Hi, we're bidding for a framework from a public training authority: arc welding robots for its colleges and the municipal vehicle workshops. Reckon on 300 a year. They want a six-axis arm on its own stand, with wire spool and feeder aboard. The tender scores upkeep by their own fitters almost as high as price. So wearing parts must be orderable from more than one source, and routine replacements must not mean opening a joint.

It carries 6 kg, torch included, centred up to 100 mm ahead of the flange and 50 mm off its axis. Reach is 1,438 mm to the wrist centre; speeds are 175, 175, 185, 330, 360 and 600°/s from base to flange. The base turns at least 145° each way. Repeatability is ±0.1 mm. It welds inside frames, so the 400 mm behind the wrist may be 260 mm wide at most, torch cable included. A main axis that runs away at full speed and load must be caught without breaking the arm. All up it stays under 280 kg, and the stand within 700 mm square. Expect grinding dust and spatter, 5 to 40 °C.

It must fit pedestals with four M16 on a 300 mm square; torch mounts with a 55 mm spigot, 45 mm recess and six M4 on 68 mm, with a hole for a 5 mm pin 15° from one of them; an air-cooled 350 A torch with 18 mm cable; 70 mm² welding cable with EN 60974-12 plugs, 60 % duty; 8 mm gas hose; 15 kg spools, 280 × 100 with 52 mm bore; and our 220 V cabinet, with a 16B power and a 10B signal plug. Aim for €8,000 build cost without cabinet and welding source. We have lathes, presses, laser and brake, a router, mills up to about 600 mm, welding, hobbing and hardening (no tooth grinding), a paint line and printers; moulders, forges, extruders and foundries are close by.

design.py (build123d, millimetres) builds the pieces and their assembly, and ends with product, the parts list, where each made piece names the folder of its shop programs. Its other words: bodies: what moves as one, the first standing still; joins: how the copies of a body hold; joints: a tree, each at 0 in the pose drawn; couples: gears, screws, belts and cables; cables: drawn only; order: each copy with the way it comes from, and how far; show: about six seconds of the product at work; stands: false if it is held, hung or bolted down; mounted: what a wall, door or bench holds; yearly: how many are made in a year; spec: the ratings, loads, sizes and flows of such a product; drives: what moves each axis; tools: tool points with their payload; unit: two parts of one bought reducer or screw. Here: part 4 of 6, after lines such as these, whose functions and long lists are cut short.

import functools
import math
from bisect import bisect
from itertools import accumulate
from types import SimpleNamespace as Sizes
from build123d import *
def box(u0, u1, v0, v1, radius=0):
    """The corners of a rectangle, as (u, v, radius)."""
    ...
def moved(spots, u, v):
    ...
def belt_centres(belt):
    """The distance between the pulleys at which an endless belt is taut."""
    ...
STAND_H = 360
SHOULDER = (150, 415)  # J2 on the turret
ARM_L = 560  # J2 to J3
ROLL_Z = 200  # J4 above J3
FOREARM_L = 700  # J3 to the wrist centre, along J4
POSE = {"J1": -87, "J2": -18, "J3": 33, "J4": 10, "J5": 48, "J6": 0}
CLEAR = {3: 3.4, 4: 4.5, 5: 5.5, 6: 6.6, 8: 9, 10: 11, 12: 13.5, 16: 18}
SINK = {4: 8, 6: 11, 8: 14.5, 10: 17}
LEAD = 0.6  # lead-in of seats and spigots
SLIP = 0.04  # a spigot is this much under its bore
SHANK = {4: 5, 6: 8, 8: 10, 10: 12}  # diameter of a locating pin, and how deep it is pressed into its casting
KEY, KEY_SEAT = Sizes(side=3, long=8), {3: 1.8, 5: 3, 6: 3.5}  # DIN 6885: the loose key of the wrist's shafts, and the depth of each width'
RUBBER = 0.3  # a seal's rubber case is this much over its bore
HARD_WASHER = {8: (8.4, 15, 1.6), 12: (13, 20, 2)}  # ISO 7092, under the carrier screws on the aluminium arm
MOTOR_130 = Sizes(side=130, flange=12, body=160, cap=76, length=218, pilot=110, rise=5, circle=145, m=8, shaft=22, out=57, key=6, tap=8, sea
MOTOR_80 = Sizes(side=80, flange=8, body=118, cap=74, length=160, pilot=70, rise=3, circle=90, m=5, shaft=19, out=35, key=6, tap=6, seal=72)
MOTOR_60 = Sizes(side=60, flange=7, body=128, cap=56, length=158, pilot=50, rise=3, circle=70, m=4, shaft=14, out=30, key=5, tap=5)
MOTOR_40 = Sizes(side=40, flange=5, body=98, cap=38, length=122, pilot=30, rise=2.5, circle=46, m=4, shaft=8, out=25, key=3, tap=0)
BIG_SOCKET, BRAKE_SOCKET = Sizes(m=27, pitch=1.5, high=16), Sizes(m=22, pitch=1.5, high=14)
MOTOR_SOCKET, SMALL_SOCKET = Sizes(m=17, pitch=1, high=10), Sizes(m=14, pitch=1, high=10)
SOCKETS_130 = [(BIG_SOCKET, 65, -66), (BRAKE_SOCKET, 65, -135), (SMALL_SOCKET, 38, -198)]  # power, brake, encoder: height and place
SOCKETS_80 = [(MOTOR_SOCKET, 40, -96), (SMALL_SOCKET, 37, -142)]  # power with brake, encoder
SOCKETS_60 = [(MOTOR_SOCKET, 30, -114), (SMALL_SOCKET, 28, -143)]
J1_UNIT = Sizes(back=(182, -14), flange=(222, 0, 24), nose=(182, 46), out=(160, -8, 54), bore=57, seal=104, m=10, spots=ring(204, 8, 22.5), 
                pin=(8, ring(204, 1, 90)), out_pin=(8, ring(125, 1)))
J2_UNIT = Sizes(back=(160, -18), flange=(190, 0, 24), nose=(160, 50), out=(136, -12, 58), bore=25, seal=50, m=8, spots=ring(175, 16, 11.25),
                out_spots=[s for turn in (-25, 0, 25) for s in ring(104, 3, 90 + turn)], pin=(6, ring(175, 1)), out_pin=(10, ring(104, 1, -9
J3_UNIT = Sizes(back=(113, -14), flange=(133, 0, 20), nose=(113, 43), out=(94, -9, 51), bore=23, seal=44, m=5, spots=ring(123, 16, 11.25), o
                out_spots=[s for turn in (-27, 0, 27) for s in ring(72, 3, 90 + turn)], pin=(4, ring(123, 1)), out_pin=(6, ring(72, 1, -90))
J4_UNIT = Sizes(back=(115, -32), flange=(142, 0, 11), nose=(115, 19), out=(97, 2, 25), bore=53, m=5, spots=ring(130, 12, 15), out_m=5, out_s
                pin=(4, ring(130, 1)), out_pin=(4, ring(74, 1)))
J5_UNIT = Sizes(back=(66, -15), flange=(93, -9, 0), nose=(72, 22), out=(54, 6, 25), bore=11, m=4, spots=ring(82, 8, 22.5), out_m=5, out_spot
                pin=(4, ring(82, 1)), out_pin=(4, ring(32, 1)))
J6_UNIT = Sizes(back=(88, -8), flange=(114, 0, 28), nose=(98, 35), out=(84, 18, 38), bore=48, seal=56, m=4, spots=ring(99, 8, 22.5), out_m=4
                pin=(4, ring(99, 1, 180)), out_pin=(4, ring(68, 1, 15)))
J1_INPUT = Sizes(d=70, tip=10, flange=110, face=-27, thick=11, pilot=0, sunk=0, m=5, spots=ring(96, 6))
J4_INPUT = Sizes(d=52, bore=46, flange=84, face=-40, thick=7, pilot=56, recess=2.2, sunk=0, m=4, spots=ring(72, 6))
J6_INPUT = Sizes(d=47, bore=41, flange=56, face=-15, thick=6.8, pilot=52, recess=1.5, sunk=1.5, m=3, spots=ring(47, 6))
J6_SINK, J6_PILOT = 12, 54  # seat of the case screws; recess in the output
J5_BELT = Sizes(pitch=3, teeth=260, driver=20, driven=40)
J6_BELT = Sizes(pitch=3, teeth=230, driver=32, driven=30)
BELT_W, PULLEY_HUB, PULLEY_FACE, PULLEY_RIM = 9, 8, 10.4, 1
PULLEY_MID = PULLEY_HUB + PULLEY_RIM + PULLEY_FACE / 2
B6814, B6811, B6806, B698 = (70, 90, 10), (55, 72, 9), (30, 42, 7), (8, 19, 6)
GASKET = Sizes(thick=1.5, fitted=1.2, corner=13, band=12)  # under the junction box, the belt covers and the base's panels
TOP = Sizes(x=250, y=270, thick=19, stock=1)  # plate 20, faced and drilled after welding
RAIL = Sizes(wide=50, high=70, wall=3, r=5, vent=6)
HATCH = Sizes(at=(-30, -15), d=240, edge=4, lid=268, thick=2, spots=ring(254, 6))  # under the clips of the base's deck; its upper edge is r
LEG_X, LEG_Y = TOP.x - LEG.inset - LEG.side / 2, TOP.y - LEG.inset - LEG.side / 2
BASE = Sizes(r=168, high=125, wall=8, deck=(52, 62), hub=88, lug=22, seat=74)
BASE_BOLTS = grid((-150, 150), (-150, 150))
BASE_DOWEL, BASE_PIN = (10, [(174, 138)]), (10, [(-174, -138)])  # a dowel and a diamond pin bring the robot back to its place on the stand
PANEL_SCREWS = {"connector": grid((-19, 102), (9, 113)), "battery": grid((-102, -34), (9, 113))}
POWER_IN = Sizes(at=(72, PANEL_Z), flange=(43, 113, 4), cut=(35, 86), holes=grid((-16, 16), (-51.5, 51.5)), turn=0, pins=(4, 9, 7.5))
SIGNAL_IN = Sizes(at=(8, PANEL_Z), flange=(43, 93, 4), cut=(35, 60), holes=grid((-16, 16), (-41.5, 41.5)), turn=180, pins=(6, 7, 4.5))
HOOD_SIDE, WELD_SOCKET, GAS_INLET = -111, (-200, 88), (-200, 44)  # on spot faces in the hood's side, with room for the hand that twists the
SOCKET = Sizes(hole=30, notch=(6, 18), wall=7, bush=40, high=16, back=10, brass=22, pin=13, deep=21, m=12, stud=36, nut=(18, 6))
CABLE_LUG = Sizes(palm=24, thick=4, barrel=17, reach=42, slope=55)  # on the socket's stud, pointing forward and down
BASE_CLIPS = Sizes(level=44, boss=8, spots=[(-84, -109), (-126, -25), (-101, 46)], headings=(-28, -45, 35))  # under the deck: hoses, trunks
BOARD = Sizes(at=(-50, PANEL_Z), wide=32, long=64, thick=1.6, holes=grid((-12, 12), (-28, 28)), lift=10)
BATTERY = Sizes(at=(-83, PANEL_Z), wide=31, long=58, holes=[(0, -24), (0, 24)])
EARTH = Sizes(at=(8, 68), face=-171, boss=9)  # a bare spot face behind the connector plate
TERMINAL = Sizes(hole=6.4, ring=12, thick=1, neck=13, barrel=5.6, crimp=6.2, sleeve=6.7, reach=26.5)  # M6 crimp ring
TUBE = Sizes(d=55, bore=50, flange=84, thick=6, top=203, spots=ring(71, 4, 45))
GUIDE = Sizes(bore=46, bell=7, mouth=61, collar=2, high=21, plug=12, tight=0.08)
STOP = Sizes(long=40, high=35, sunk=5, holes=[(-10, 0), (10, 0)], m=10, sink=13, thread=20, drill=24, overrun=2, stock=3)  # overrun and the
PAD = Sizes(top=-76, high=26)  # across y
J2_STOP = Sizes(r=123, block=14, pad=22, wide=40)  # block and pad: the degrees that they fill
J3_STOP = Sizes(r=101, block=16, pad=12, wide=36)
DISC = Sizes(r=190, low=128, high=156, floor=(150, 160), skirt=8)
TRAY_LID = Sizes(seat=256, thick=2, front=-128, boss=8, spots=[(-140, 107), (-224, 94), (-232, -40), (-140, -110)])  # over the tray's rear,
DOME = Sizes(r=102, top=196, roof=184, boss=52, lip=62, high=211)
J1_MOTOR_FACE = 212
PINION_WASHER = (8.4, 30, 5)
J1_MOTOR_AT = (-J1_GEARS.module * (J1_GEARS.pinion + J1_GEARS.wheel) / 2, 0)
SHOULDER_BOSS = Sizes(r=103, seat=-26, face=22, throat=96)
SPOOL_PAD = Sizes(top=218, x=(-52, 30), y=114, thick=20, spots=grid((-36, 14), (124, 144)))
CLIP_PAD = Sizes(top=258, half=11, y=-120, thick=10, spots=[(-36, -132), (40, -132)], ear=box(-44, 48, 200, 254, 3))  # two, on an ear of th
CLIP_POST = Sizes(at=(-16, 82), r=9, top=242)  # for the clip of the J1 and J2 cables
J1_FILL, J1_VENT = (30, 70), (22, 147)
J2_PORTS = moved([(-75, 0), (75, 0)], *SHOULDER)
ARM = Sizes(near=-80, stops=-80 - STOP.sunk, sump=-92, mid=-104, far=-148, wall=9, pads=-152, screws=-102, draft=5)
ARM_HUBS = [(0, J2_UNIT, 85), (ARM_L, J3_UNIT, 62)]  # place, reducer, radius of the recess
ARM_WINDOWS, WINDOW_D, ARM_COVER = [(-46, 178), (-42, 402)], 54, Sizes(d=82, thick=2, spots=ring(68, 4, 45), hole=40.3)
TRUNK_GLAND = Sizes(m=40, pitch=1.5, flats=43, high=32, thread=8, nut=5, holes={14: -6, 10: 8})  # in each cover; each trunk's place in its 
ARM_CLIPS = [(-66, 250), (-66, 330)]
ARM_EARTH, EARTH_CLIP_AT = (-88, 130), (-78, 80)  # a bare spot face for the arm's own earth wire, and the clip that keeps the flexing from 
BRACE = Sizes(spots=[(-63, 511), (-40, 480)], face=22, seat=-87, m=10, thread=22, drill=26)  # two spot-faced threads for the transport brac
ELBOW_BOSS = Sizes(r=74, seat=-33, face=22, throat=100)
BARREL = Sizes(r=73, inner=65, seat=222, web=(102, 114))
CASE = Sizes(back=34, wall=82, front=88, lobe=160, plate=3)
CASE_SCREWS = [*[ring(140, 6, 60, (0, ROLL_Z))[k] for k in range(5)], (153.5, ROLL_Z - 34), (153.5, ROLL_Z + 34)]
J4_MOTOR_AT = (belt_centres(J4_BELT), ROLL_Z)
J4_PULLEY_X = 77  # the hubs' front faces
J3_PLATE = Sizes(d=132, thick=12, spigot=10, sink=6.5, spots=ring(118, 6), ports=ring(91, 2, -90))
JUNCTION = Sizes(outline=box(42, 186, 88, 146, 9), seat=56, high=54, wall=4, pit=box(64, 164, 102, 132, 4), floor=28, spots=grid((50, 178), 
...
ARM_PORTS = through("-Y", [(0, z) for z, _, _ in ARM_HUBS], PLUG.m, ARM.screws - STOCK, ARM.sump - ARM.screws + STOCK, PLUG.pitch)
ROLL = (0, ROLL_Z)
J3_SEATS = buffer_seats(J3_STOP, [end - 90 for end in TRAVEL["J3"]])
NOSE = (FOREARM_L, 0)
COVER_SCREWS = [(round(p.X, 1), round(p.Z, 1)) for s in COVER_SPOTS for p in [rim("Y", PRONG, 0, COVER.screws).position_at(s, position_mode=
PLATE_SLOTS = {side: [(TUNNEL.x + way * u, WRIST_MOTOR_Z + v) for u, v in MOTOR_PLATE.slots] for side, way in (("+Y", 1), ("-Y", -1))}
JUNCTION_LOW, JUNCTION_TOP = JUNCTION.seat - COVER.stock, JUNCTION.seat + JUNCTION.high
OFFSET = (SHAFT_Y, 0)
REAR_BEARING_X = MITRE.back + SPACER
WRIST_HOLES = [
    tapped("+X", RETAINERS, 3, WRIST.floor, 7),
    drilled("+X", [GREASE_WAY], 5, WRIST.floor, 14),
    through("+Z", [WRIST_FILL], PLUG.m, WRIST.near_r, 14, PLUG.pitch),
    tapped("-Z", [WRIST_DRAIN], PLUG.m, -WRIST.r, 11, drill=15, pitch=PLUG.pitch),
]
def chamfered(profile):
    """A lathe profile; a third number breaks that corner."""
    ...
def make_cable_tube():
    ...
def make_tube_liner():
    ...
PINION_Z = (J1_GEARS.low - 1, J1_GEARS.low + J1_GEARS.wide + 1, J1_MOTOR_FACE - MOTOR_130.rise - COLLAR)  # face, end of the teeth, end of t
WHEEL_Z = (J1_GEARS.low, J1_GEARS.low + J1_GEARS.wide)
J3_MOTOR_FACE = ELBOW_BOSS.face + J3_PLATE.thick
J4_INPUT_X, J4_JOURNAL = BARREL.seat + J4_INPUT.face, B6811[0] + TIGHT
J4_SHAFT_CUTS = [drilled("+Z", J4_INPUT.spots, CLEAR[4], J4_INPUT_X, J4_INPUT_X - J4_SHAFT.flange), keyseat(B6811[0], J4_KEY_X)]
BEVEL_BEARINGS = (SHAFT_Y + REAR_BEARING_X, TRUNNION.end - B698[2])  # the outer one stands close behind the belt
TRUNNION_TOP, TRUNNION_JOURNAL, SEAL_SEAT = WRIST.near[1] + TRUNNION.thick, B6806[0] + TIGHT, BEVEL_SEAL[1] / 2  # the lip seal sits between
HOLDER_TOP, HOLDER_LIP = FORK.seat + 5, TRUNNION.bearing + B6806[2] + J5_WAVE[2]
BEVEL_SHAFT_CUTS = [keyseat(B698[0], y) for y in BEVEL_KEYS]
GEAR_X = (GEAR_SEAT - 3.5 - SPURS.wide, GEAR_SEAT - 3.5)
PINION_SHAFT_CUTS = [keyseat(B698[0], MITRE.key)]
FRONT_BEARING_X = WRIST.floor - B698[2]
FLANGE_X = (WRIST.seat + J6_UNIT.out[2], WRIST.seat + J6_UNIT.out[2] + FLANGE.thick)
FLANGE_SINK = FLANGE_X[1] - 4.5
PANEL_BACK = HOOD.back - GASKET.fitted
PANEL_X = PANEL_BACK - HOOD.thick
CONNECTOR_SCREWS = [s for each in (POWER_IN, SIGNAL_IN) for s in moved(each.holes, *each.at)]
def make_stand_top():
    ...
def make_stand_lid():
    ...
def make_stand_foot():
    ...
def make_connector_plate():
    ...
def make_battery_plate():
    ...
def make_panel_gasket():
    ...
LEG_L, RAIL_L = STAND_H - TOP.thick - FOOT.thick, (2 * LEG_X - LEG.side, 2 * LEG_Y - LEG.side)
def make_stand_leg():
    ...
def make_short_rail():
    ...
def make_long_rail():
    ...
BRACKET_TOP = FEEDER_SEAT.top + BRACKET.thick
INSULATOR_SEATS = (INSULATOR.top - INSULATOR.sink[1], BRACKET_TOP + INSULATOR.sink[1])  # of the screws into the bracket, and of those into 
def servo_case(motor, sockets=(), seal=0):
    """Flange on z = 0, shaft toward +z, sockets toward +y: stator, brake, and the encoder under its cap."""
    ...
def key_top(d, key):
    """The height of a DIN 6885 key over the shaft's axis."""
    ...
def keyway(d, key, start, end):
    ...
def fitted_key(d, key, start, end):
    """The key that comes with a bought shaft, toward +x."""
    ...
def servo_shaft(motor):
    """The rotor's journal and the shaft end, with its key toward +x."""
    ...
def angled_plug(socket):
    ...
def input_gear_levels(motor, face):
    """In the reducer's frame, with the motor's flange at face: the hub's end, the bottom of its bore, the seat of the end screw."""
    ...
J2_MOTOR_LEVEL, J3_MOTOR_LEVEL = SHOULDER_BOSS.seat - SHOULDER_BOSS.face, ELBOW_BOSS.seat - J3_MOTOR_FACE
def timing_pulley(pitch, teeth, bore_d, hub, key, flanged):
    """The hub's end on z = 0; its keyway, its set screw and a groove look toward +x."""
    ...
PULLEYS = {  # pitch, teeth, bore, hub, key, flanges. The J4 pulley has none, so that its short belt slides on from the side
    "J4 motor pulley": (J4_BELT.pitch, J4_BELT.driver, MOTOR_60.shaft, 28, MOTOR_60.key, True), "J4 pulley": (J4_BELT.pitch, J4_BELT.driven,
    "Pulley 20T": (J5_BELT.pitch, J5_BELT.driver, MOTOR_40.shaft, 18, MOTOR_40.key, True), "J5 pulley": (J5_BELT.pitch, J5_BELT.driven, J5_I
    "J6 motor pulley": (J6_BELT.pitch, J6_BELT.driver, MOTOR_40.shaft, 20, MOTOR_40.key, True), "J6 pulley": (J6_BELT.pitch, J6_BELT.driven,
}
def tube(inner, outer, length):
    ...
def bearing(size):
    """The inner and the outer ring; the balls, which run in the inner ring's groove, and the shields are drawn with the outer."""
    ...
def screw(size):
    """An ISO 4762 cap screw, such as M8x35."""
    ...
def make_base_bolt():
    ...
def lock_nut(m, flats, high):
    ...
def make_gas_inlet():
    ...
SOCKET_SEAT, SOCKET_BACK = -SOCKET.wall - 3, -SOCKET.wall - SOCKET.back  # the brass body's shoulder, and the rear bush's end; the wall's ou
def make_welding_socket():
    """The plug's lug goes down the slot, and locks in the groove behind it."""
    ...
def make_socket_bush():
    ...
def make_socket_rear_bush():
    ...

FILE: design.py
def make_cable_lug():
    """The stud is at the origin, and the cable leaves along +x."""
    at, r = CABLE_LUG, CABLE_LUG.barrel / 2
    with BuildPart() as terminal:
        add(prism("Z", box(-at.palm / 2, at.palm / 2 + 6, -at.palm / 2, at.palm / 2, 9), 0, at.thick))
        add(revolved("X", [(0, at.palm / 2 + 1), (1, at.palm / 2 + 1), (r, at.palm - 3), (r, at.reach), (r - 2.5, at.reach), (r - 2.5, at.palm), (0, at.palm)], (0, at.thick / 2)))
        machine([drilled("+Z", [(0, 0)], SOCKET.m + 1, at.thick, 0)])
    return terminal.part


def harness_connector(size):
    """Its locking lever lies toward +x."""
    (wide, long, thick), (cut_w, cut_l), (across, along_it, step) = size.flange, size.cut, size.pins
    with BuildPart() as housing:
        add(prism("Z", box(-wide / 2, wide / 2, -long / 2, long / 2, 4), 0, thick))
        add(prism("Z", box(-wide / 2, wide / 2, -cut_l / 2 - 1, cut_l / 2 + 1, 5), 0, 28))
        add(prism("Z", box(-cut_w / 2, cut_w / 2, -cut_l / 2 + 2, cut_l / 2 - 2, 3), 16, 28), mode=Mode.SUBTRACT)
        add(prism("Z", box(-cut_w / 2 + 1, cut_w / 2 - 1, -cut_l / 2 + 1, cut_l / 2 - 1, 2), -16, 0))  # the insert
        with Locations((0, 0, 16)):
            with GridLocations(step, step, across, along_it):
                Cylinder(1, 9, align=UP)
        add(prism("Z", box(-4, wide / 2 + 12, -cut_l / 2 - 3, cut_l / 2 + 3, 2), 15, 23) - prism("Z", box(-5, wide / 2 + 7, -cut_l / 2 - 0.5, cut_l / 2 + 0.5), 15, 23))  # the lever
        machine([drilled("+Z", size.holes, CLEAR[4], thick, 0)])
    return housing.part


def make_battery_pack():
    with BuildPart() as pack:
        Box(BATTERY.wide, BATTERY.long, 3, align=UP)
        with Locations(on("+Y", (-7.5, 9.5)), on("+Y", (7.5, 9.5))):
            Cylinder(7.25, BATTERY.long - 18)
        machine([drilled("+Z", BATTERY.holes, CLEAR[3], 3, 0)])
    return pack.part


LOCK_WASHER = (6.4, 10, 0.7)


def crimp_tube(inner, outer, start, end, edge=0):
    return revolved("X", [(inner / 2, start), (outer / 2, start), (outer / 2, end, edge), (inner / 2, end)], (0, TERMINAL.barrel / 2))


def make_terminal_sleeve():
    with BuildPart() as sleeve:
        add(crimp_tube(TERMINAL.barrel + 0.06, TERMINAL.sleeve, TERMINAL.neck, TERMINAL.reach, edge=0.2))
    return sleeve.part


def make_earth_terminal():
    """The screw is at the origin, and the wire leaves along +x."""
    with BuildPart() as terminal:
        Cylinder(TERMINAL.ring / 2, TERMINAL.thick, align=UP)
        add(prism("Z", box(0, TERMINAL.neck - 0.2, -0.425 * TERMINAL.barrel, 0.425 * TERMINAL.barrel), 0, TERMINAL.thick))
        add(crimp_tube(TERMINAL.barrel - 2 * TERMINAL.thick, TERMINAL.barrel, TERMINAL.neck - 0.8, TERMINAL.neck - 0.8 + TERMINAL.crimp))
        machine([drilled("+Z", [(0, 0)], TERMINAL.hole, TERMINAL.thick, 0)])
    return terminal.part


def socket_at(lead):
    """The mouth of a lead's socket on the plug block."""
    face, across, height, _ = BLOCK_SOCKETS[lead]
    return on(("-X", "+X")[face], (across, height), BLOCK.faces[face])


def make_plug_block():
    """The trunks are crimped into its back; each lead has a socket of its own, keyed by a rib in a place of its own."""
    half, ear = BLOCK.strap / 2, BLOCK.holes[1][0] + 5
    with BuildPart() as block:
        add(prism("Z", box(-ear, ear, -half, half, 3), 0, BLOCK.flange))
        add(prism("Z", box(BLOCK.back[0], BLOCK.faces[1], -half, half, 3), -BLOCK.back[1], 0))
        add(prism("X", box(-BLOCK.wide / 2, BLOCK.wide / 2, 0, BLOCK.high, 2), *BLOCK.faces))
        for k, (lead, (*_, (wide, high))) in enumerate(BLOCK_SOCKETS.items()):
            with Locations(socket_at(lead)):
                Box(wide, high, LEAD_PLUG.sunk, align=DOWN, mode=Mode.SUBTRACT)
                with Locations((wide * (k % 6 - 2.5) / 8, (high / 2 - 0.5) * (-1) ** (k // 6))):
                    Box(1, 1, LEAD_PLUG.sunk, align=DOWN)
        machine([drilled("+Z", BLOCK.holes, CLEAR[4], BLOCK.flange, 0)])
    return block.part


def lead_plug(wide, high):  # without its latch and its coding groove
    with BuildPart() as plug:
        Box(wide, high, LEAD_PLUG.out, align=UP)
        chamfer(plug.faces().sort_by(Axis.Z)[-1].edges(), LEAD)
        Box(wide, high - 2, LEAD_PLUG.sunk, align=DOWN)
    return plug.part


def split_grommet(notch):
    """It stands on z = 0 in a notch of the junction box, whose wall's outside is at x = 0; the rim squeezes it onto its leads."""
    half, inside, lip, squeeze = notch.wide / 2, -JUNCTION.wall - 0.9, 1.5, 0.3
    with BuildPart() as grommet:
        add(prism("X", box(-half, half, 0, notch.deep + squeeze), inside, 0))
        for start in (0, inside - 2):
            add(prism("X", box(-half - lip, half + lip, 0, notch.deep + lip), start, start + 2))
        machine([drilled("+X", [hole[:2]], hole[2], 2, inside - 2) for hole in notch.holes])
    return grommet.part


def trunk_bush(hole, cable_d):
    """Pressed into its hole, it closes on the cable."""
    with BuildPart() as bush:
        turned(chamfered([(cable_d / 2, 0), (hole / 2 + BUSH_SQUEEZE, 0, 1), (hole / 2 + BUSH_SQUEEZE, BUSH_L), (cable_d / 2, BUSH_L)]))
    return bush.part


def make_trunk_gland():
    """Its hexagon on z = 0, its thread toward -z; the cap nut squeezes the insert onto both trunks."""
    at = TRUNK_GLAND
    with BuildPart() as gland:
        add(revolved("Z", [(at.m / 2 - 3, -at.thread), (at.m / 2, -at.thread), (at.m / 2, at.high, 5), (0, at.high), (0, at.high / 2), (at.m / 2 - 3, at.high / 2)]))
        for start, end in ((0, at.nut), (at.high / 2 - 2, at.high - 7)):
            hexagon(at.flats, start, end)
        machine([drilled("-Z", [(0, 0)], at.m - 6, -at.thread, at.high / 2), *[drilled("+Z", [(u, 0)], d, at.high, 0) for d, u in at.holes.items()]])
    return gland.part


def make_roof_grommet():
    """The roof's underside is z = 0."""
    r, lip, t = ROOF_GROMMET.d / 2, ROOF_GROMMET.lip / 2, ROOF_GROMMET.thick
    with BuildPart() as grommet:
        add(revolved("Z", [(0, -t), (lip, -t, 1), (lip, 0), (r, 0), (r, FORK.wall), (r + 1.5, FORK.wall), (r - 0.5, FORK.wall + t), (0, FORK.wall + t)]))
        with Locations(*ROOF_GROMMET.holes):
            Hole(ROOF_GROMMET.lead / 2)
    return grommet.part


# P-clips, each with the bore of its bundle: two trunks or two hoses, the six cables of J1 and J2, the four leads of the wrist, the earth wire
CLIP, MOTOR_CLIP, LEAD_CLIP, EARTH_CLIP = [Sizes(r=r, reach=reach, foot=2) for r, reach in ((13.5, 22), (12, 20), (7.5, 14), (3.5, 10))]


def loop_clamp(size):
    """Its screw is at the origin, and the cables run along y."""
    with BuildPart() as clip:
        with BuildSketch(Plane.XZ):
            with Locations((size.reach, size.r)):
                Circle(size.r)
            with Locations((size.reach / 2 - 3, size.foot / 2)):
                Rectangle(size.reach + 6, size.foot)
            with Locations((size.reach, size.r)):
                Circle(size.r - 1.5, mode=Mode.SUBTRACT)
        extrude(amount=6, both=True)
        machine([drilled("+Z", [(0, 0)], CLEAR[5], size.foot, 0)])
    return clip.part

# ---- Bought: the welding gear. The feeder is drawn in the elbow's frame, with its wire on J4

FEED_Z, FOOT_TOP, LEVER_SEAT, OUTLET_SEAT = ROLL_Z - 22, INSULATOR.top + 8, ROLL_Z + 26, FEEDER.x + 92
GAS_NIPPLE = (FEEDER.outlet - 12, ROLL_Z)
FEEDER_CUTS = [tapped("+Y", [(FEEDER.x + u, FEED_Z) for u in FEEDER.rolls], 6, 15, 13, drill=13), tapped("+Z", [(FEEDER.x + u, 0) for u in FEEDER.levers], 6, LEVER_SEAT, 13, drill=13),
               tapped("+X", [ROLL], 10, OUTLET_SEAT, 13, drill=13), through("-Z", INSULATOR.above, 6, INSULATOR.top, FOOT_TOP - INSULATOR.top)]


def make_wire_feeder():
    x = FEEDER.x
    with BuildPart() as frame:
        add(prism("Y", [(x - 82, FOOT_TOP + 2, 26), (x + 76, FOOT_TOP + 2, 26), (x + 82, ROLL_Z + 8, 8), (x - 86, ROLL_Z + 8, 8)], -14, 10))
        add(prism("Y", [(x - 74, FOOT_TOP + 10, 20), (x + 68, FOOT_TOP + 10, 20), (x + 72, ROLL_Z - 10, 6), (x - 76, ROLL_Z - 10, 6)], 7, 10), mode=Mode.SUBTRACT)
        add(prism("Z", box(*INSULATOR.x, *INSULATOR.y, 4), INSULATOR.top, FOOT_TOP))
        add(prism("Z", box(x - 60, x + 54, -14, 8), FOOT_TOP, FOOT_TOP + 4))
        for way in (-1, 1):  # the pressure arms, with their rolls
            add(prism("Y", [(x + way * 3, ROLL_Z + 4, 5), (x + way * 78, ROLL_Z + 4, 4), (x + way * 78, ROLL_Z + 20, 4), (x + way * 40, ROLL_Z + 32, 20), (x + way * 3, ROLL_Z + 28, 8)], -14, 12))
            add(boss("Y", (x + way * FEEDER.rolls[1], ROLL_Z + 16), 14, 10, 17, edge=1))
            add(boss("Y", (x + way * FEEDER.rolls[1], FEED_Z), 21, 5, 15, edge=1))
            add(boss("Y", (x + way * 12, ROLL_Z + 19), 5, 10, 18, edge=1))
        add(boss("Y", (x, FEED_Z - 12), 9, 5, 14, edge=1))
        add(revolved("X", [(0, FEEDER.inlet), (8, FEEDER.inlet, 1), (8, OUTLET_SEAT), (0, OUTLET_SEAT)], ROLL))  # inlet and outlet guides
        for u in FEEDER.levers:
            add(boss("Z", (x + u, 0), 6, ROLL_Z + 10, LEVER_SEAT))
        add(revolved("Y", [(0, -72), (30, -72, 3), (34, -62, 3), (62, -62, 8), (62, -30, 3), (48, -30), (48, -14), (0, -14)], (x - 10, FEED_Z + 4)))  # gearbox and disc motor
        machine(FEEDER_CUTS)
    return frame.part


def make_feeder_knob():
    with BuildPart() as knob:
        add(revolved("Z", [(0, -10), (3, -10), (3, 0), (10, 0), (10, 5), (16, 5), (16, 18, 3), (0, 18)]))
        with Locations((0, 0, 5)):
            with PolarLocations(18, 8):
                Cylinder(3.5, 13, align=UP, mode=Mode.SUBTRACT)
    return knob.part


def make_feeder_tensioner():
    with BuildPart() as handle:
        add(revolved("Z", [(0, -10), (3, -10), (3, 0), (5, 0), (5, 10), (9, 16, 2), (12, 48, 4), (0, 48)]))
    return handle.part


def make_feeder_outlet():
    start = OUTLET_SEAT
    with BuildPart() as outlet:
        add(revolved("X", [(0, start - 10), (5, start - 10), (5, start), (12, start, 1), (12, start + 14), (14, start + 14), (14, start + 34, 1), (9, start + 38), (9, FEEDER.outlet, 1), (0, FEEDER.outlet)], ROLL))
        add(boss("Y", (start + 24, ROLL_Z), 7, -8, -24, edge=1))  # stud for the welding cable
        add(boss("Y", GAS_NIPPLE, 3.5, 5, 16, edge=1))
    return outlet.part


def make_gas_valve():
    with BuildPart() as valve:
        Box(70, 18, 3, align=UP)
        Box(22, 18, 30, align=UP)
        add(revolved("X", [(0, -24), (4, -24), (4, -18), (7, -18), (7, 18), (4, 18), (4, 24), (0, 24)], (0, 21)))
        machine([drilled("+Z", VALVE.holes, CLEAR[4], 3, 0)])
    return valve.part


def make_gas_valve_coil():
    with BuildPart() as coil:
        with Locations((0, 0, 30)):
            Box(28, 24, 38, align=UP)
        fillet(coil.edges(), 3)
    return coil.part


NECK_SEAT = Sizes(level=SENSOR.long - 16, collar=30, thick=4, spigot=16, deep=8, key=5)  # the neck is keyed, under a union nut
SENSOR_CUTS = [through("+Z", [(0, 0)], 36, SENSOR.long, SENSOR.long - NECK_SEAT.level, pitch=1.5)]


def make_collision_sensor():
    r, long = SENSOR.d / 2, SENSOR.long
    with BuildPart() as sensor:
        turned(chamfered([(16, FLANGE.rise + 0.5), (FLANGE.spigot / 2, FLANGE.rise + 0.5), (FLANGE.spigot / 2, 0, LEAD), (FLANGE.d / 2, 0, 1), (FLANGE.d / 2, 10), (r, 16), (r, long - 20), (r - 1.5, long - 19), (r, long - 18),
                          (r, long - 14), (r - 10, long - 4), (r - 10, long, 1), (0, long), (0, 40), (16, 40)]))
        machine([drilled("+Z", FLANGE.spots, SINK[4], long, SENSOR.seat), drilled("+Z", FLANGE.spots, CLEAR[4], SENSOR.seat, 0), dowelled("-Z", J6_UNIT.out_pin, 0, head=True), *SENSOR_CUTS,
                 drilled("+Z", [(0, 0)], NECK_SEAT.spigot + SLIP, NECK_SEAT.level, NECK_SEAT.level - NECK_SEAT.deep - 0.5)])
        keyway(NECK_SEAT.spigot, NECK_SEAT.key, NECK_SEAT.level - NECK_SEAT.deep - 0.5, NECK_SEAT.level)
        with Locations((0, 0, 18)):
            with PolarLocations(r + 2.5, 6, 30):  # spanner flats
                Box(8, 40, long - 42, align=UP, mode=Mode.SUBTRACT)
    return sensor.part


NECK_END = Pos(0, SENSOR.radius, SENSOR.bend) * Rot(-SENSOR.angle, 0, 0) * Pos(0, -SENSOR.radius, 0)  # where the swan neck runs straight again
NOZZLE_Z = SENSOR.tip - 72


def make_union_nut():
    long, low, r = SENSOR.long, NECK_SEAT.level + NECK_SEAT.thick, SENSOR.neck / 2 + 0.05
    with BuildPart() as nut:
        turned(chamfered([(r, low), (18, low, 1), (18, long + 0.5), (26, long + 0.5), (26, long + 20, 2), (20, long + 20), (15, SENSOR.nut), (r + 1, SENSOR.nut + 4), (r, SENSOR.nut + 4)]))
    return nut.part


def make_torch_neck():
    at = NECK_SEAT
    with BuildPart() as neck:
        turned(chamfered([(0, at.level - at.deep), (at.spigot / 2, at.level - at.deep, LEAD), (at.spigot / 2, at.level), (at.collar / 2, at.level), (at.collar / 2, at.level + at.thick),
                          (SENSOR.neck / 2, at.level + at.thick), (SENSOR.neck / 2, SENSOR.bend), (0, SENSOR.bend)]))
        fitted_key(at.spigot, at.key, at.level - at.deep + 1, at.level + 1)
        with BuildSketch(Plane.XY.offset(SENSOR.bend)):
            Circle(SENSOR.neck / 2)
        revolve(axis=Axis((0, SENSOR.radius, SENSOR.bend), (-1, 0, 0)), revolution_arc=SENSOR.angle)
        with Locations(NECK_END):
            Cylinder(SENSOR.neck / 2, NOZZLE_Z + 20, align=UP)
            Cylinder(4, SENSOR.tip - 2, align=UP)  # diffuser and contact tip
            Cylinder(0.6, SENSOR.tip + 12, align=UP)  # the wire
    return neck.part


def make_gas_nozzle():
    with BuildPart() as nozzle:
        turned([(SENSOR.neck / 2, NOZZLE_Z), (12.5, NOZZLE_Z), (12.5, SENSOR.tip - 24), (9.5, SENSOR.tip), (8, SENSOR.tip), (SENSOR.neck / 2, SENSOR.tip - 24)])
    return nozzle.part


def make_spool_reel():
    r, barrel_r, hub, wide = SPOOL.d / 2, SPOOL.barrel / 2, SPOOL.bore / 2, SPOOL.wide
    with BuildPart() as reel:
        turned([(barrel_r, 0), (r, 0), (r, 5), (barrel_r + 4, 5), (barrel_r + 4, wide - 5), (r, wide - 5), (r, wide), (r - 4, wide), (r - 4, wide - 2), (barrel_r + 5, wide - 2), (barrel_r + 5, wide), (barrel_r, wide)])
        turned([(hub, 0), (hub + 4, 0), (hub + 4, wide), (hub, wide)])
        with PolarLocations((hub + barrel_r) / 2 + 2, 6):  # spokes
            Box(barrel_r - hub, 3, wide - 16, align=UP)
        with Locations((0, 0, wide - 3)):
            with PolarLocations((r + barrel_r) / 2, 6, 30):  # ribs of the flange
                Box(r - barrel_r - 2, 2.5, 3, align=UP)
        with Locations((SPOOL.pin, 0)):
            Cylinder(8, 22, align=UP)
            Cylinder(5.5, 18, align=UP, mode=Mode.SUBTRACT)
    return reel.part



BASE_AT = Pos(0, 0, STAND_H) * Rot(0, 0, -90)
TURRET_AT = BASE_AT * Rot(0, 0, POSE["J1"])
ARM_AT = TURRET_AT * Pos(SHOULDER[0], 0, SHOULDER[1]) * Rot(0, POSE["J2"], 0)
ELBOW_AT = ARM_AT * Pos(0, 0, ARM_L) * Rot(0, POSE["J3"], 0)
FOREARM_AT = ELBOW_AT * Pos(0, 0, ROLL_Z) * Rot(POSE["J4"], 0, 0)
WRIST_AT = FOREARM_AT * Pos(FOREARM_L, 0, 0) * Rot(0, POSE["J5"], 0)
TOOL_AT = WRIST_AT * Rot(POSE["J6"], 0, 0)

J1_CASE, J1_OUT = [at * on("-Z", level=DISC.low) for at in (TURRET_AT, BASE_AT)]
J2_CASE, J2_OUT = TURRET_AT * on("-Y", SHOULDER, SHOULDER_BOSS.seat), ARM_AT * on("-Y", level=SHOULDER_BOSS.seat)
J3_CASE, J3_OUT = ELBOW_AT * on("-Y", level=ELBOW_BOSS.seat), ARM_AT * on("-Y", (0, ARM_L), ELBOW_BOSS.seat)
J4_CASE, J4_OUT = ELBOW_AT * on("+X", ROLL, BARREL.seat), FOREARM_AT * on("+X", level=BARREL.seat)
J5_CASE, J5_OUT = FOREARM_AT * on("+Y", NOSE, -FORK.seat), WRIST_AT * on("+Y", level=-FORK.seat)
J6_CASE, J6_OUT = [at * on("+X", level=WRIST.seat) for at in (WRIST_AT, TOOL_AT)]

J1_SHAFT = TURRET_AT * on("-Z", J1_MOTOR_AT, J1_MOTOR_FACE)
J1_MOTOR = J1_SHAFT * Rot(0, 0, 90)
J2_MOTOR = TURRET_AT * on("-Y", SHOULDER, SHOULDER_BOSS.face)
J3_SHAFT = ELBOW_AT * on("-Y", level=J3_MOTOR_FACE)
J3_MOTOR = J3_SHAFT * Rot(0, 0, -90)
J4_MOTOR = ELBOW_AT * on("-X", J4_MOTOR_AT, CASE.front)
J5_MOTOR = FOREARM_AT * on("-Y", J5_MOTOR_AT, -FORK.plate)
J6_MOTOR = FOREARM_AT * on("+Y", J6_MOTOR_AT, FORK.plate)
J5_PLATE, J6_PLATE = J5_MOTOR * Rot(0, 0, 180) * Pos(-MOTOR_PLATE.off, 0), J6_MOTOR * Pos(-MOTOR_PLATE.off, 0)

# The belts: x runs from the motor's pulley to the driven one, whose hubs end on z = 0
J5_SLOPE, J6_SLOPE = [math.degrees(math.atan2(at[1], FOREARM_L - at[0])) for at in (J5_MOTOR_AT, J6_MOTOR_AT)]
J6_LAG = (POSE["J5"] - J6_SLOPE) % (360 / J6_BELT.driven)
J6_MOTOR_TURN = J6_SLOPE + J6_LAG * J6_BELT.driven / J6_BELT.driver
J4_BELT_AT = ELBOW_AT * on("-X", J4_MOTOR_AT, J4_PULLEY_X, 180)
J5_BELT_AT = J5_MOTOR * Rot(0, 0, -J5_SLOPE) * Pos(0, 0, PULLEY_Y - FORK.plate)
J6_BELT_AT = J6_MOTOR * Rot(0, 0, J6_SLOPE) * Pos(0, 0, PULLEY_Y - FORK.plate)
J4_AXIS, J5_AXIS, J6_AXIS = ELBOW_AT * on("+X", ROLL), WRIST_AT * on("+Y"), WRIST_AT * on("+X")
PINION_TURN = 180 / MITRE.teeth  # a tooth of its mitre gear stands in a gap of the other
PINION_AT = WRIST_AT * on("+X", OFFSET, turn=PINION_TURN)
WHEEL_AT = J6_AXIS * Rot(0, 0, (180 - PINION_TURN * SPURS.pinion) / SPURS.wheel)
MITRES = [PINION_AT, J5_AXIS * Pos(0, 0, SHAFT_Y)]
PULLEYS_AT = {
    "J4 motor pulley": ELBOW_AT * on("-X", J4_MOTOR_AT, J4_PULLEY_X), "J4 pulley": ELBOW_AT * on("-X", ROLL, J4_PULLEY_X),
    "Pulley 20T": J5_BELT_AT, "J5 pulley": J5_BELT_AT * Pos(belt_centres(J5_BELT), 0),
    "J6 motor pulley": J6_MOTOR * Rot(0, 0, J6_MOTOR_TURN) * Pos(0, 0, PULLEY_Y - FORK.plate), "J6 pulley": J5_AXIS * Pos(0, 0, PULLEY_Y),
}
SET_SCREW_L = 5
SET_SCREWS = [  # the keys carry the torque; these bear on them, and keep the hubs from wandering
    *[PULLEYS_AT[name] * on("+X", (0, PULLEY_HUB / 2 if hub else PULLEY_MID), SET_SCREW_L + key_top(d, key)) for name, (_, _, d, hub, key, _) in PULLEYS.items()],
    *[at * on("+X", (0, MITRE.screw), SET_SCREW_L + key_top(B698[0], KEY.side)) for at in MITRES],
]
KEYS = [at * on("+X", cut.spots[0], cut.floor) for at, cuts in ((J4_AXIS, J4_SHAFT_CUTS), (PINION_AT, PINION_SHAFT_CUTS), (J5_AXIS, BEVEL_SHAFT_CUTS)) for cut in cuts if cut.kind == "keyseat"]
SMALL_BEARINGS = [PINION_AT * Pos(0, 0, x) for x in (REAR_BEARING_X, FRONT_BEARING_X)] + [J5_AXIS * Pos(0, 0, y) for y in BEVEL_BEARINGS]

STOPS = [ARM_AT * on("+Y", (0, z), ARM.stops, turn) for z, turn in zip(STOP_Z, (-90, 90))]
J2_PADS, J3_PADS = [[at * Rot(0, way * stop.pad / 2 - degrees, 0) * Pos(stop.r, PAD.top + PAD.high / 2) for degrees, way in seats]
                    for at, stop, seats in ((TURRET_AT * Pos(SHOULDER[0], 0, SHOULDER[1]), J2_STOP, J2_SEATS), (ELBOW_AT, J3_STOP, J3_SEATS))]
COVERS = [ARM_AT * on("-Y", at, ARM.pads) for at in ARM_WINDOWS]
UNDER_DECK = [BASE_AT * on("-Z", at, BASE_CLIPS.level, -90 - heading) for at, heading in zip(BASE_CLIPS.spots, BASE_CLIPS.headings)]
CLIPS = {
    "lower arm": [ARM_AT * on("-Y", at, ARM.pads, 180) for at in ARM_CLIPS],
    "turret": [TURRET_AT * on("+Z", at, CLIP_PAD.top, turn) for at, turn in zip(CLIP_PAD.spots, (0, 180))],
    "elbow": [ELBOW_AT * on("+Z", CROSSING.trunk_clip, CROSSING.top), ELBOW_AT * on("-Z", CROSSING.hose_clip, CROSSING.top - CROSSING.thick, 180)],
    "base": UNDER_DECK[:2],
}
MOTOR_CLIPS = {"base": UNDER_DECK[2], "turret": TURRET_AT * on("+Z", CLIP_POST.at, CLIP_POST.top)}
WRIST_CLIP = FOREARM_AT * on("-Z", LEAD_CLIP_AT, FORK.roof - CLIP_SPACER[2], -90)
ARM_EARTH_CLIP = ARM_AT * on("-Y", EARTH_CLIP_AT, ARM.pads, 180)
SOCKET_AT, GAS_AT = [BASE_AT * on("-Y", at, HOOD_SIDE) for at in (WELD_SOCKET, GAS_INLET)]
LUG_AT = SOCKET_AT * on("-Z", level=SOCKET_BACK - SOCKET.nut[1], turn=CABLE_LUG.slope)
POWER_AT, SIGNAL_AT = [BASE_AT * on("-X", each.at, PANEL_X, each.turn) for each in (POWER_IN, SIGNAL_IN)]
BOARD_AT = BASE_AT * on("+X", BOARD.at, PANEL_X + BOARD.lift)
BATTERY_AT = BASE_AT * on("+X", BATTERY.at, PANEL_BACK)
EARTHS = {"base": BASE_AT * on("-X", EARTH.at, EARTH.face), "lower arm": ARM_AT * on("-Y", ARM_EARTH, ARM.pads, -90)}
BLOCK_AT = ELBOW_AT * on("+Y", BLOCK.at, JUNCTION.seat)
LEAD_PLUGS = {size: [BLOCK_AT * socket_at(lead) for lead, (*_, each) in BLOCK_SOCKETS.items() if each == size] for size in (LEAD_PLUG.power, LEAD_PLUG.small)}
BOX_AT = ELBOW_AT * Pos(0, GASKET.fitted, 0)
(BOX_REAR, BOX_LOW, _), _, (BOX_FRONT, _, _), _ = JUNCTION.outline
ENTRY_AT, J3_NOTCH_AT, J4_NOTCH_AT = [BOX_AT * on("+Y", at, JUNCTION.seat, turn) for at, turn in (((BOX_REAR, ENTRY.z), 180), ((NOTCH.j3, BOX_LOW), 90), ((BOX_FRONT, NOTCH.j4), 0))]
BUSHES = [ELBOW_AT * on("+Y", at, JUNCTION.floor - BUSH_L) for at, _, _ in TRUNK_BUSHES]
VALVE_AT = ELBOW_AT * on("+Z", VALVE.at, BRACKET_TOP)
SPOOL_AT = TURRET_AT * on("+Y", SPOOL.at)
TORCH_AT = TOOL_AT * on("+X", level=FLANGE_X[1])
LEGS = [(sx * LEG_X, sy * LEG_Y) for sx, sy in ((1, 1), (-1, 1), (-1, -1), (1, -1))]
RAIL_Z = -TOP.thick - RAIL.high / 2


def plugs(motor_at, sockets, turns=(180, 180, 180)):
    return [motor_at * on("+Y", (0, level), height, turn) for (_, height, level), turn in zip(sockets, turns)]


PLUGS = {"J1": plugs(J1_MOTOR, SOCKETS_130), "J2": plugs(J2_MOTOR, SOCKETS_130), "J3": plugs(J3_MOTOR, SOCKETS_80), "J4": plugs(J4_MOTOR, SOCKETS_60, (45, 180))}
PLUG_KINDS = {"Power plug": BIG_SOCKET, "Brake plug": BRAKE_SOCKET, "Motor plug": MOTOR_SOCKET, "Small plug": SMALL_SOCKET}
PLUGS_AT = {name: [at for places, sockets in zip(PLUGS.values(), (SOCKETS_130, SOCKETS_130, SOCKETS_80, SOCKETS_60)) for at, (socket, _, _) in zip(places, sockets) if socket is kind] for name, kind in PLUG_KINDS.items()}
GREASE_PLUGS = [TURRET_AT * on("+Z", J1_FILL, DOME.top), TURRET_AT * on("+Y", J1_VENT, DISC.r - 2.5), *[TURRET_AT * on("+Y", at, SHOULDER_BOSS.face) for at in J2_PORTS],
                *[ELBOW_AT * on("+Y", at, J3_MOTOR_FACE + 2) for at in J3_PLATE.ports], *[ARM_AT * on("-Y", at, ARM_PORTS.top) for at in ARM_PORTS.spots],
                *[at * on(cut.side, spot, cut.top) for at, cuts in ((BASE_AT, (DRAIN_WAY, DECK_HOLES)), (WRIST_AT, WRIST_HOLES[2:])) for cut in cuts for spot in cut.spots]]


def row(at, side, spots, level):
    return [at * on(side, spot, level) for spot in spots]


def motor_row(at, motor, step=1):
    return row(at, "-Z", motor_spots(motor)[::step], -motor.flange)


CARRIER_WASHERS = {unit.out_m: row(ARM_AT, "-Y", moved(unit.out_spots, 0, z), ARM.screws) for z, unit, _ in ARM_HUBS}
INSULATOR_WASHERS = [row(ELBOW_AT, side, spots, level) for side, spots, level in zip(("+Z", "-Z"), (INSULATOR.below, INSULATOR.above), INSULATOR_SEATS)]


def pinned(at, pin, side, level=0, name=None):
    """Pins whose heads stand out toward that side, with x pointing away from the joint's axis."""
    d, spots = pin
    return name or f"Diamond pin {d}", [at * on("+Z", (x, y), level, math.degrees(math.atan2(y, x))) * on(side) for x, y in spots]


DOWELS = {  # what they clock: the piece that holds them, its body, their name, places
    "base": ("Stand top", "base", *pinned(BASE_AT, BASE_DOWEL, "+Z", -SHANK[10], "Dowel 10x24")),
    "base turn": ("Stand top", "base", *pinned(BASE_AT, BASE_PIN, "+Z")),
    **{f"{axis} case": (*holder, *pinned(at, unit.pin, "-Z" if unit is J5_UNIT else "+Z")) for axis, holder, at, unit in (
        ("J1", ("Turret", "turret"), J1_CASE, J1_UNIT), ("J2", ("Turret", "turret"), J2_CASE, J2_UNIT), ("J3", ("Elbow housing", "elbow"), J3_CASE, J3_UNIT),
        ("J4", ("Elbow housing", "elbow"), J4_CASE, J4_UNIT), ("J5", ("Forearm", "forearm"), J5_CASE, J5_UNIT), ("J6", ("Wrist housing", "wrist"), J6_CASE, J6_UNIT))},
    **{f"{axis} output": (*holder, *pinned(at, unit.out_pin, "-Z", unit.out[2])) for axis, holder, at, unit in (
        ("J1", ("Base", "base"), J1_OUT, J1_UNIT), ("J2", ("Lower arm", "lower arm"), J2_OUT, J2_UNIT), ("J3", ("Lower arm", "lower arm"), J3_OUT, J3_UNIT),
        ("J4", ("Forearm", "forearm"), J4_OUT, J4_UNIT), ("J5", ("Wrist housing", "wrist"), J5_OUT, J5_UNIT), ("J6", ("Tool flange", "flange"), J6_OUT, J6_UNIT))},
    "sensor": ("Tool flange", "flange", *pinned(TORCH_AT, J6_UNIT.out_pin, "+Z")),
}
SCREWS = {  # what they hold: size, body, places. All go in with medium thread locker, as do the set screws; those of reducers and stops are grade 12.9
    **{f"{panel} plate": ("M5x16", "base", row(BASE_AT, "-X", spots, PANEL_X)) for panel, spots in PANEL_SCREWS.items()},
    **{f"{link} earth": ("M6x12", link, [at * Pos(0, 0, TERMINAL.thick + LOCK_WASHER[2])]) for link, at in EARTHS.items()},
    "connectors": ("M4x8", "base", row(BASE_AT, "-X", CONNECTOR_SCREWS, PANEL_X - POWER_IN.flange[2])),
    "stand lid": ("M5x10", "base", row(BASE_AT, "-Z", moved(HATCH.spots, *HATCH.at), -TOP.thick - HATCH.thick)),
    "board": ("M3x6", "base", row(BOARD_AT, "+Z", BOARD.holes, BOARD.thick)),
    "battery": ("M3x6", "base", row(BATTERY_AT, "+Z", BATTERY.holes, 3)),
    "cable tube": ("M5x16", "base", row(BASE_AT, "-Z", TUBE.spots, BASE.deck[0] - TUBE.thick)),
    "J1 carrier": ("M10x40", "base", row(BASE_AT, "-Z", J1_UNIT.out_spots, BASE.deck[0])),
    "J1 case": ("M10x40", "turret", row(J1_CASE, "+Z", J1_UNIT.spots, J1_UNIT.flange[2])),
    "centre gear": ("M5x25", "J1 input", row(TURRET_AT, "+Z", J1_INPUT.spots, WHEEL_Z[1])),
    "J1 pinion": ("M8x25", "J1 rotor", row(TURRET_AT, "-Z", [J1_MOTOR_AT], PINION_Z[0] - PINION_WASHER[2])),
    "J1 motor": ("M8x25", "turret", motor_row(J1_MOTOR, MOTOR_130)),
    "tray cover": ("M4x10", "turret", row(TURRET_AT, "+Z", TRAY_LID.spots, TRAY_LID.seat + TRAY_LID.thick)),
    **{f"{axis} stop": ("M10x40", "lower arm", row(at, "+Z", STOP.holes, STOP.high - STOP.sink)) for axis, at in zip(("J2", "J3"), STOPS)},
    "J2 case": ("M8x40", "turret", row(J2_CASE, "+Z", J2_UNIT.spots, J2_UNIT.flange[2])),
    "J2 motor": ("M8x25", "turret", motor_row(J2_MOTOR, MOTOR_130)),
    "J2 input": ("M8x25", "J2 rotor", row(J2_CASE, "+Z", [(0, 0)], input_gear_levels(MOTOR_130, J2_MOTOR_LEVEL)[2])),
    "J2 carrier": ("M12x35", "lower arm", [at * Pos(0, 0, HARD_WASHER[12][2]) for at in CARRIER_WASHERS[12]]),
    "J3 carrier": ("M8x30", "lower arm", [at * Pos(0, 0, HARD_WASHER[8][2]) for at in CARRIER_WASHERS[8]]),
    "brace": ("M10x20", "lower arm", row(ARM_AT, "+Y", BRACE.spots[:1], BRACE.seat)),
    "arm covers": ("M5x12", "lower arm", [p for at in COVERS for p in row(at, "+Z", ARM_COVER.spots, ARM_COVER.thick)]),
    **{f"{link} clips": ("M5x10", link, [at * Pos(0, 0, CLIP.foot) for at in CLIPS[link]]) for link in ("lower arm", "turret", "base")},
    **{f"{link} motor clip": ("M5x10", link, [at * Pos(0, 0, MOTOR_CLIP.foot)]) for link, at in MOTOR_CLIPS.items()},
    "lead clip": ("M5x25", "forearm", [WRIST_CLIP * Pos(0, 0, LEAD_CLIP.foot)]),
    "earth clip": ("M5x10", "lower arm", [ARM_EARTH_CLIP * Pos(0, 0, EARTH_CLIP.foot)]),
    "harness bracket": ("M6x16", "elbow", row(ELBOW_AT, "-Y", CROSSING.spots, CROSSING.seat - CROSSING.thick)),
    **{key: ("M5x8", "elbow", [at * Pos(0, 0, CLIP.foot)]) for key, at in zip(("trunk clip", "hose clip"), CLIPS["elbow"])},
    "J3 case": ("M5x30", "elbow", row(J3_CASE, "+Z", J3_UNIT.spots, J3_UNIT.flange[2])),
    "J3 plate": ("M6x16", "elbow", row(ELBOW_AT, "+Y", J3_PLATE.spots, J3_MOTOR_FACE - J3_PLATE.sink)),
    "J3 motor": ("M5x16", "elbow", motor_row(J3_MOTOR, MOTOR_80)),
    "J3 input": ("M6x25", "J3 rotor", row(J3_CASE, "+Z", [(0, 0)], input_gear_levels(MOTOR_80, J3_MOTOR_LEVEL)[2])),
    "J4 shaft": ("M4x12", "J4 input", row(J4_AXIS, "-Z", J4_INPUT.spots, J4_INPUT_X - J4_SHAFT.flange)),
    "J4 case": ("M5x20", "elbow", row(J4_CASE, "+Z", J4_UNIT.spots, J4_UNIT.flange[2])),
    "J4 motor": ("M4x20", "elbow", motor_row(J4_MOTOR, MOTOR_60)),
    "rear plate": ("M4x10", "elbow", row(ELBOW_AT, "-X", CASE_SCREWS, CASE.back - CASE.plate)),
    "plug block": ("M4x12", "elbow", row(BLOCK_AT, "+Z", BLOCK.holes, BLOCK.flange)),
    "junction box": ("M4x40", "elbow", row(BOX_AT, "+Y", JUNCTION.spots, JUNCTION_TOP - JUNCTION.sunk)),
    "feeder bracket": ("M8x20", "elbow", row(ELBOW_AT, "+Z", FEEDER_SEAT.spots, BRACKET_TOP)),
    **{key: ("M6x25", "elbow", [at * Pos(0, 0, WASHER_M6[2]) for at in places]) for key, places in zip(("insulator", "feeder"), INSULATOR_WASHERS)},
    "valve": ("M4x8", "elbow", row(VALVE_AT, "+Z", VALVE.holes, 3)),
    "J4 output": ("M5x25", "forearm", row(FOREARM_AT, "+X", J4_UNIT.out_spots, ROOT.seat)),
    "J5 motor": ("M4x10", "forearm", motor_row(J5_MOTOR, MOTOR_40, 2)),
    "J6 motor": ("M4x10", "forearm", motor_row(J6_MOTOR, MOTOR_40, 2)),
    "J5 plate": ("M4x12", "forearm", row(FOREARM_AT, "-Y", PLATE_SLOTS["-Y"], -FORK.plate - MOTOR_PLATE.thick)),
    "J6 plate": ("M4x12", "forearm", row(FOREARM_AT, "+Y", PLATE_SLOTS["+Y"], FORK.plate + MOTOR_PLATE.thick)),

    "J5 case": ("M4x16", "forearm", row(J5_CASE, "-Z", J5_UNIT.spots, J5_UNIT.flange[1])),
    "bearing holder": ("M4x12", "forearm", row(FOREARM_AT, "+Y", moved(HOLDER_SCREWS, *NOSE), HOLDER_TOP)),
    "near cover": ("M4x20", "forearm", row(FOREARM_AT, "+Y", COVER_SCREWS, FORK.rim + GASKET.fitted + COVER.seat)),
    "far cover": ("M4x20", "forearm", row(FOREARM_AT, "-Y", COVER_SCREWS, -FORK.rim - GASKET.fitted - COVER.seat)),
    "J5 output": ("M5x20", "wrist", row(WRIST_AT, "+Y", J5_UNIT.out_spots, WRIST.screws)),
    "trunnion": ("M4x12", "wrist", row(J5_AXIS, "+Z", TRUNNION.spots, TRUNNION_TOP)),
    "retainers": ("M3x6", "wrist", row(WRIST_AT, "+X", RETAINERS, WRIST.floor + 0.8)),
    "wrist gear": ("M3x16", "J6 input", row(WHEEL_AT, "-Z", J6_INPUT.spots, GEAR_X[0])),
    "J6 case": ("M4x20", "wrist", row(J6_CASE, "+Z", J6_UNIT.spots, J6_SINK)),
    "tool flange": ("M4x16", "flange", row(TOOL_AT, "+X", J6_UNIT.out_spots, FLANGE_SINK)),
    "sensor": ("M4x20", "flange", row(TORCH_AT, "+Z", FLANGE.spots, SENSOR.seat)),
    "spool bracket": ("M8x20", "turret", row(TURRET_AT, "+Z", SPOOL_PAD.spots, SPOOL_PAD.top + HOLDER.thick)),
    "drive pin": ("M6x16", "spool", row(SPOOL_AT, "+Z", [(SPOOL.pin, 0)], SPOOL.y)),
    "spindle": ("M6x16", "turret", row(SPOOL_AT, "-Z", HOLDER.spots, HOLDER.y)),
}


# ---- The harness at J1, in three sleeved bundles
# From its clip under the deck each lies in a slack coil, rises through the tube and bends over to its clip on the turret.
# That leaves 0.92 m or more between the clips, so 145 degrees twist it by less than 160 degrees a metre.
# lines: diameter, and place across and up in a clip; rolls: how it is turned in its two clips; coil: radius, height, first and last angle; run: on to the corner where it turns in;
# foot, head: its places in the tube; bends: the radii at which it turns in, up and over
HOSES = Sizes(lines=[(16, -4, 0), (8, 8, 0)], clip=CLIP, clips=(CLIPS["base"][0], CLIPS["turret"][1]), rolls=(0, 0),
              coil=(145, 10, -70, 140), run=150, foot=(-11, 1, 10), head=(5, -11), bends=(56, 52, 58))
TRUNKS = Sizes(lines=[(14, -5, 0), (10, 7, 0), (4, 3.5, -6.5)], clip=CLIP, clips=(CLIPS["base"][1], CLIPS["turret"][0]), rolls=(180, -70),
               coil=(120, 10, -70, 46), run=180, foot=(1, 10, 10), head=(-11, 3), bends=(48, 43, 50))
MOTOR_CABLES = Sizes(lines=[(9, -4.6, -3.7), (5, 0, 2.3), (6, -6, 4.2), (9, 4.6, -3.7), (5, 0, 7.6), (6, 6, 4.2)], clip=MOTOR_CLIP, clips=tuple(MOTOR_CLIPS.values()), rolls=(0, 0),
                     coil=(143, 31, 80, -58), run=70, foot=(6, -10, 18), head=(4, 11), bends=(34, 34, 35))


def bent(*corners, side=(0, 0, 0)):
    """A cable's way through corners (x, y, z, bend radius), as (point, heading, side) every 30 degrees at least; side is carried along without twist."""
    pts, side = [Vector(*c[:3]) for c in corners], Vector(side)
    stops = [(pts[0], (pts[1] - pts[0]).normalized(), side)]
    for before, tip, after, corner in zip(pts, pts[1:], pts[2:], corners[1:]):
        a, b, r = (tip - before).normalized(), (after - tip).normalized(), corner[3]
        angle, axis = a.get_angle(b), Axis((0, 0, 0), a.cross(b))
        spoke, steps = a.cross(axis.direction) * r, math.ceil(angle / 30.1)
        centre = tip - a * r * math.tan(math.radians(angle / 2)) - spoke
        stops += [(centre + spoke.rotate(axis, t), a.rotate(axis, t), side.rotate(axis, t)) for t in (angle * k / steps for k in range(steps + 1))]
        side = stops[-1][2]
    return [*stops, (pts[-1], (pts[-1] - pts[-2]).normalized(), side)]


def beside(stops, across=0, up=0):
    """The way of one line of a bundle, as (point, heading)."""
    return [(p + side * across + side.cross(heading) * up, tuple(heading)) for p, heading, side in stops]


def rolled(stops, degrees):
    return [(p, heading, side.rotate(Axis((0, 0, 0), heading), degrees)) for p, heading, side in stops]


def loop_of(link_at, clip, size):
    """The middle of a clip's loop on its link, as (point, heading, side)."""
    plane = Plane(link_at.inverse() * clip * Pos(size.reach, 0, size.r))
    return plane.origin, plane.y_dir, plane.x_dir


def under_the_deck(bundle):
    (r, z, start, end), (turn_in, turn_up, _) = bundle.coil, bundle.bends
    steps, hand = math.ceil(abs(end - start) / 45), math.copysign(1, end - start)
    spokes = [Vector(1, 0).rotate(Axis.Z, start + (end - start) * k / steps) for k in range(steps + 1)]
    *coil, (p, heading, side) = [(out * r + Vector(0, 0, z), Vector(-out.Y, out.X) * hand, out * -hand) for out in spokes]
    rise = bent(tuple(p), (*(p + heading * bundle.run), turn_in), (*bundle.foot, turn_up), (*bundle.foot[:2], GUIDE_Z), side=side)
    return rolled([loop_of(BASE_AT, bundle.clips[0], bundle.clip), *coil, *rise[1:-1]], bundle.rolls[0])


def over_the_guide(bundle):
    p, heading, side = loop_of(TURRET_AT, bundle.clips[1], bundle.clip)
    toward = Vector(p.X - bundle.head[0], p.Y - bundle.head[1]).normalized()
    outward = math.copysign(1, heading.dot(toward))
    over = bent((*bundle.head, GUIDE_Z), (*bundle.head, p.Z, bundle.bends[2]), tuple(p), side=(toward.Y, -toward.X, 0))
    return rolled([*over[:-1], (p, heading * outward, side * outward)], bundle.rolls[1])


def make_foam_plug():
    """As it sits, squeezed into the guide round the lines."""
    with BuildPart() as plug:
        with BuildSketch() as face:
            Circle((GUIDE.bore + RUBBER) / 2)
            for bundle in (HOSES, TRUNKS, MOTOR_CABLES):
                for d, *spot in bundle.lines:
                    with Locations(tuple(beside(over_the_guide(bundle), *spot)[0][0])[:2]):
                        Circle(d / 2 + 0.15, mode=Mode.SUBTRACT)
        extrude(face.faces().sort_by(SortBy.AREA)[-1], GUIDE.plug)
    return plug.part


def screws(size):
    return [at * screw(size) for each, _, places in SCREWS.values() if each == size for at in places]


def dowels(name, pin):
    return [at * pin for _, _, each, places in DOWELS.values() if each == name for at in places]


def copies(part, places):
    return [at * part for at in places]


if __name__ == "__main__":
    motor_130, shaft_130, shaft_40 = servo_case(MOTOR_130, SOCKETS_130, MOTOR_130.seal), servo_shaft(MOTOR_130), servo_shaft(MOTOR_40)
    motor_40, plug = servo_case(MOTOR_40), {name: angled_plug(socket) for name, socket in PLUG_KINDS.items()}
    pulley = {name: timing_pulley(*sizes) for name, sizes in PULLEYS.items()}
    b6814, b6811, b6806, b698 = [bearing(size) for size in (B6814, B6811, B6806, B698)]
    assembly = Compound(children=[
        BASE_AT * make_stand_top(),  # Stand top-1
        BASE_AT * Pos(*HATCH.at, -TOP.thick - HATCH.thick) * make_stand_lid(),  # Stand lid-1
        *copies(make_stand_leg(), [BASE_AT * Pos(*at, -TOP.thick - LEG_L / 2) for at in LEGS]),  # Stand leg
        *copies(make_stand_foot(), [BASE_AT * Pos(*at, -STAND_H) * Rot(0, 0, 90 * k) for k, at in enumerate(LEGS)]),  # Stand foot
        *copies(make_short_rail(), [BASE_AT * on("+X", (way * (LEG_Y + 4), RAIL_Z)) for way in (1, -1)]),  # Short rail
        *copies(make_long_rail(), [BASE_AT * on("-Y", (way * (LEG_X + 4), RAIL_Z)) for way in (1, -1)]),  # Long rail
        BASE_AT * make_base(),  # Base-1
        *copies(tube(17, 30, 3), row(BASE_AT, "+Z", BASE_BOLTS, BASE.lug)),  # Base washer
        *copies(make_base_bolt(), row(BASE_AT, "+Z", BASE_BOLTS, BASE.lug + 3)),  # Base bolt
        BASE_AT * make_cable_tube(),  # Cable tube-1
        BASE_AT * make_tube_liner(),  # Tube liner-1
        BASE_AT * make_panel_gasket(),  # Panel gasket-1
        BASE_AT * make_connector_plate(),  # Connector plate-1
        BASE_AT * make_battery_plate(),  # Battery plate-1
        *copies(make_earth_terminal(), EARTHS.values()),  # Earth terminal
        *copies(make_terminal_sleeve(), EARTHS.values()),  # Terminal sleeve
        *copies(tube(*LOCK_WASHER), [at * Pos(0, 0, TERMINAL.thick) for at in EARTHS.values()]),  # Lock washer
        POWER_AT * harness_connector(POWER_IN),  # Harness connector-1
        SIGNAL_AT * harness_connector(SIGNAL_IN),  # Signal connector-1
        SOCKET_AT * make_welding_socket(),  # Welding socket-1
        SOCKET_AT * make_socket_bush(),  # Socket bush-1
        SOCKET_AT * make_socket_rear_bush(),  # Socket rear bush-1
        *copies(lock_nut(SOCKET.m, *SOCKET.nut), [LUG_AT * Pos(0, 0, z) for z in (-SOCKET.nut[1], CABLE_LUG.thick)]),  # Socket nut
        LUG_AT * make_cable_lug(),  # Cable lug-1
        GAS_AT * make_gas_inlet(),  # Gas inlet-1
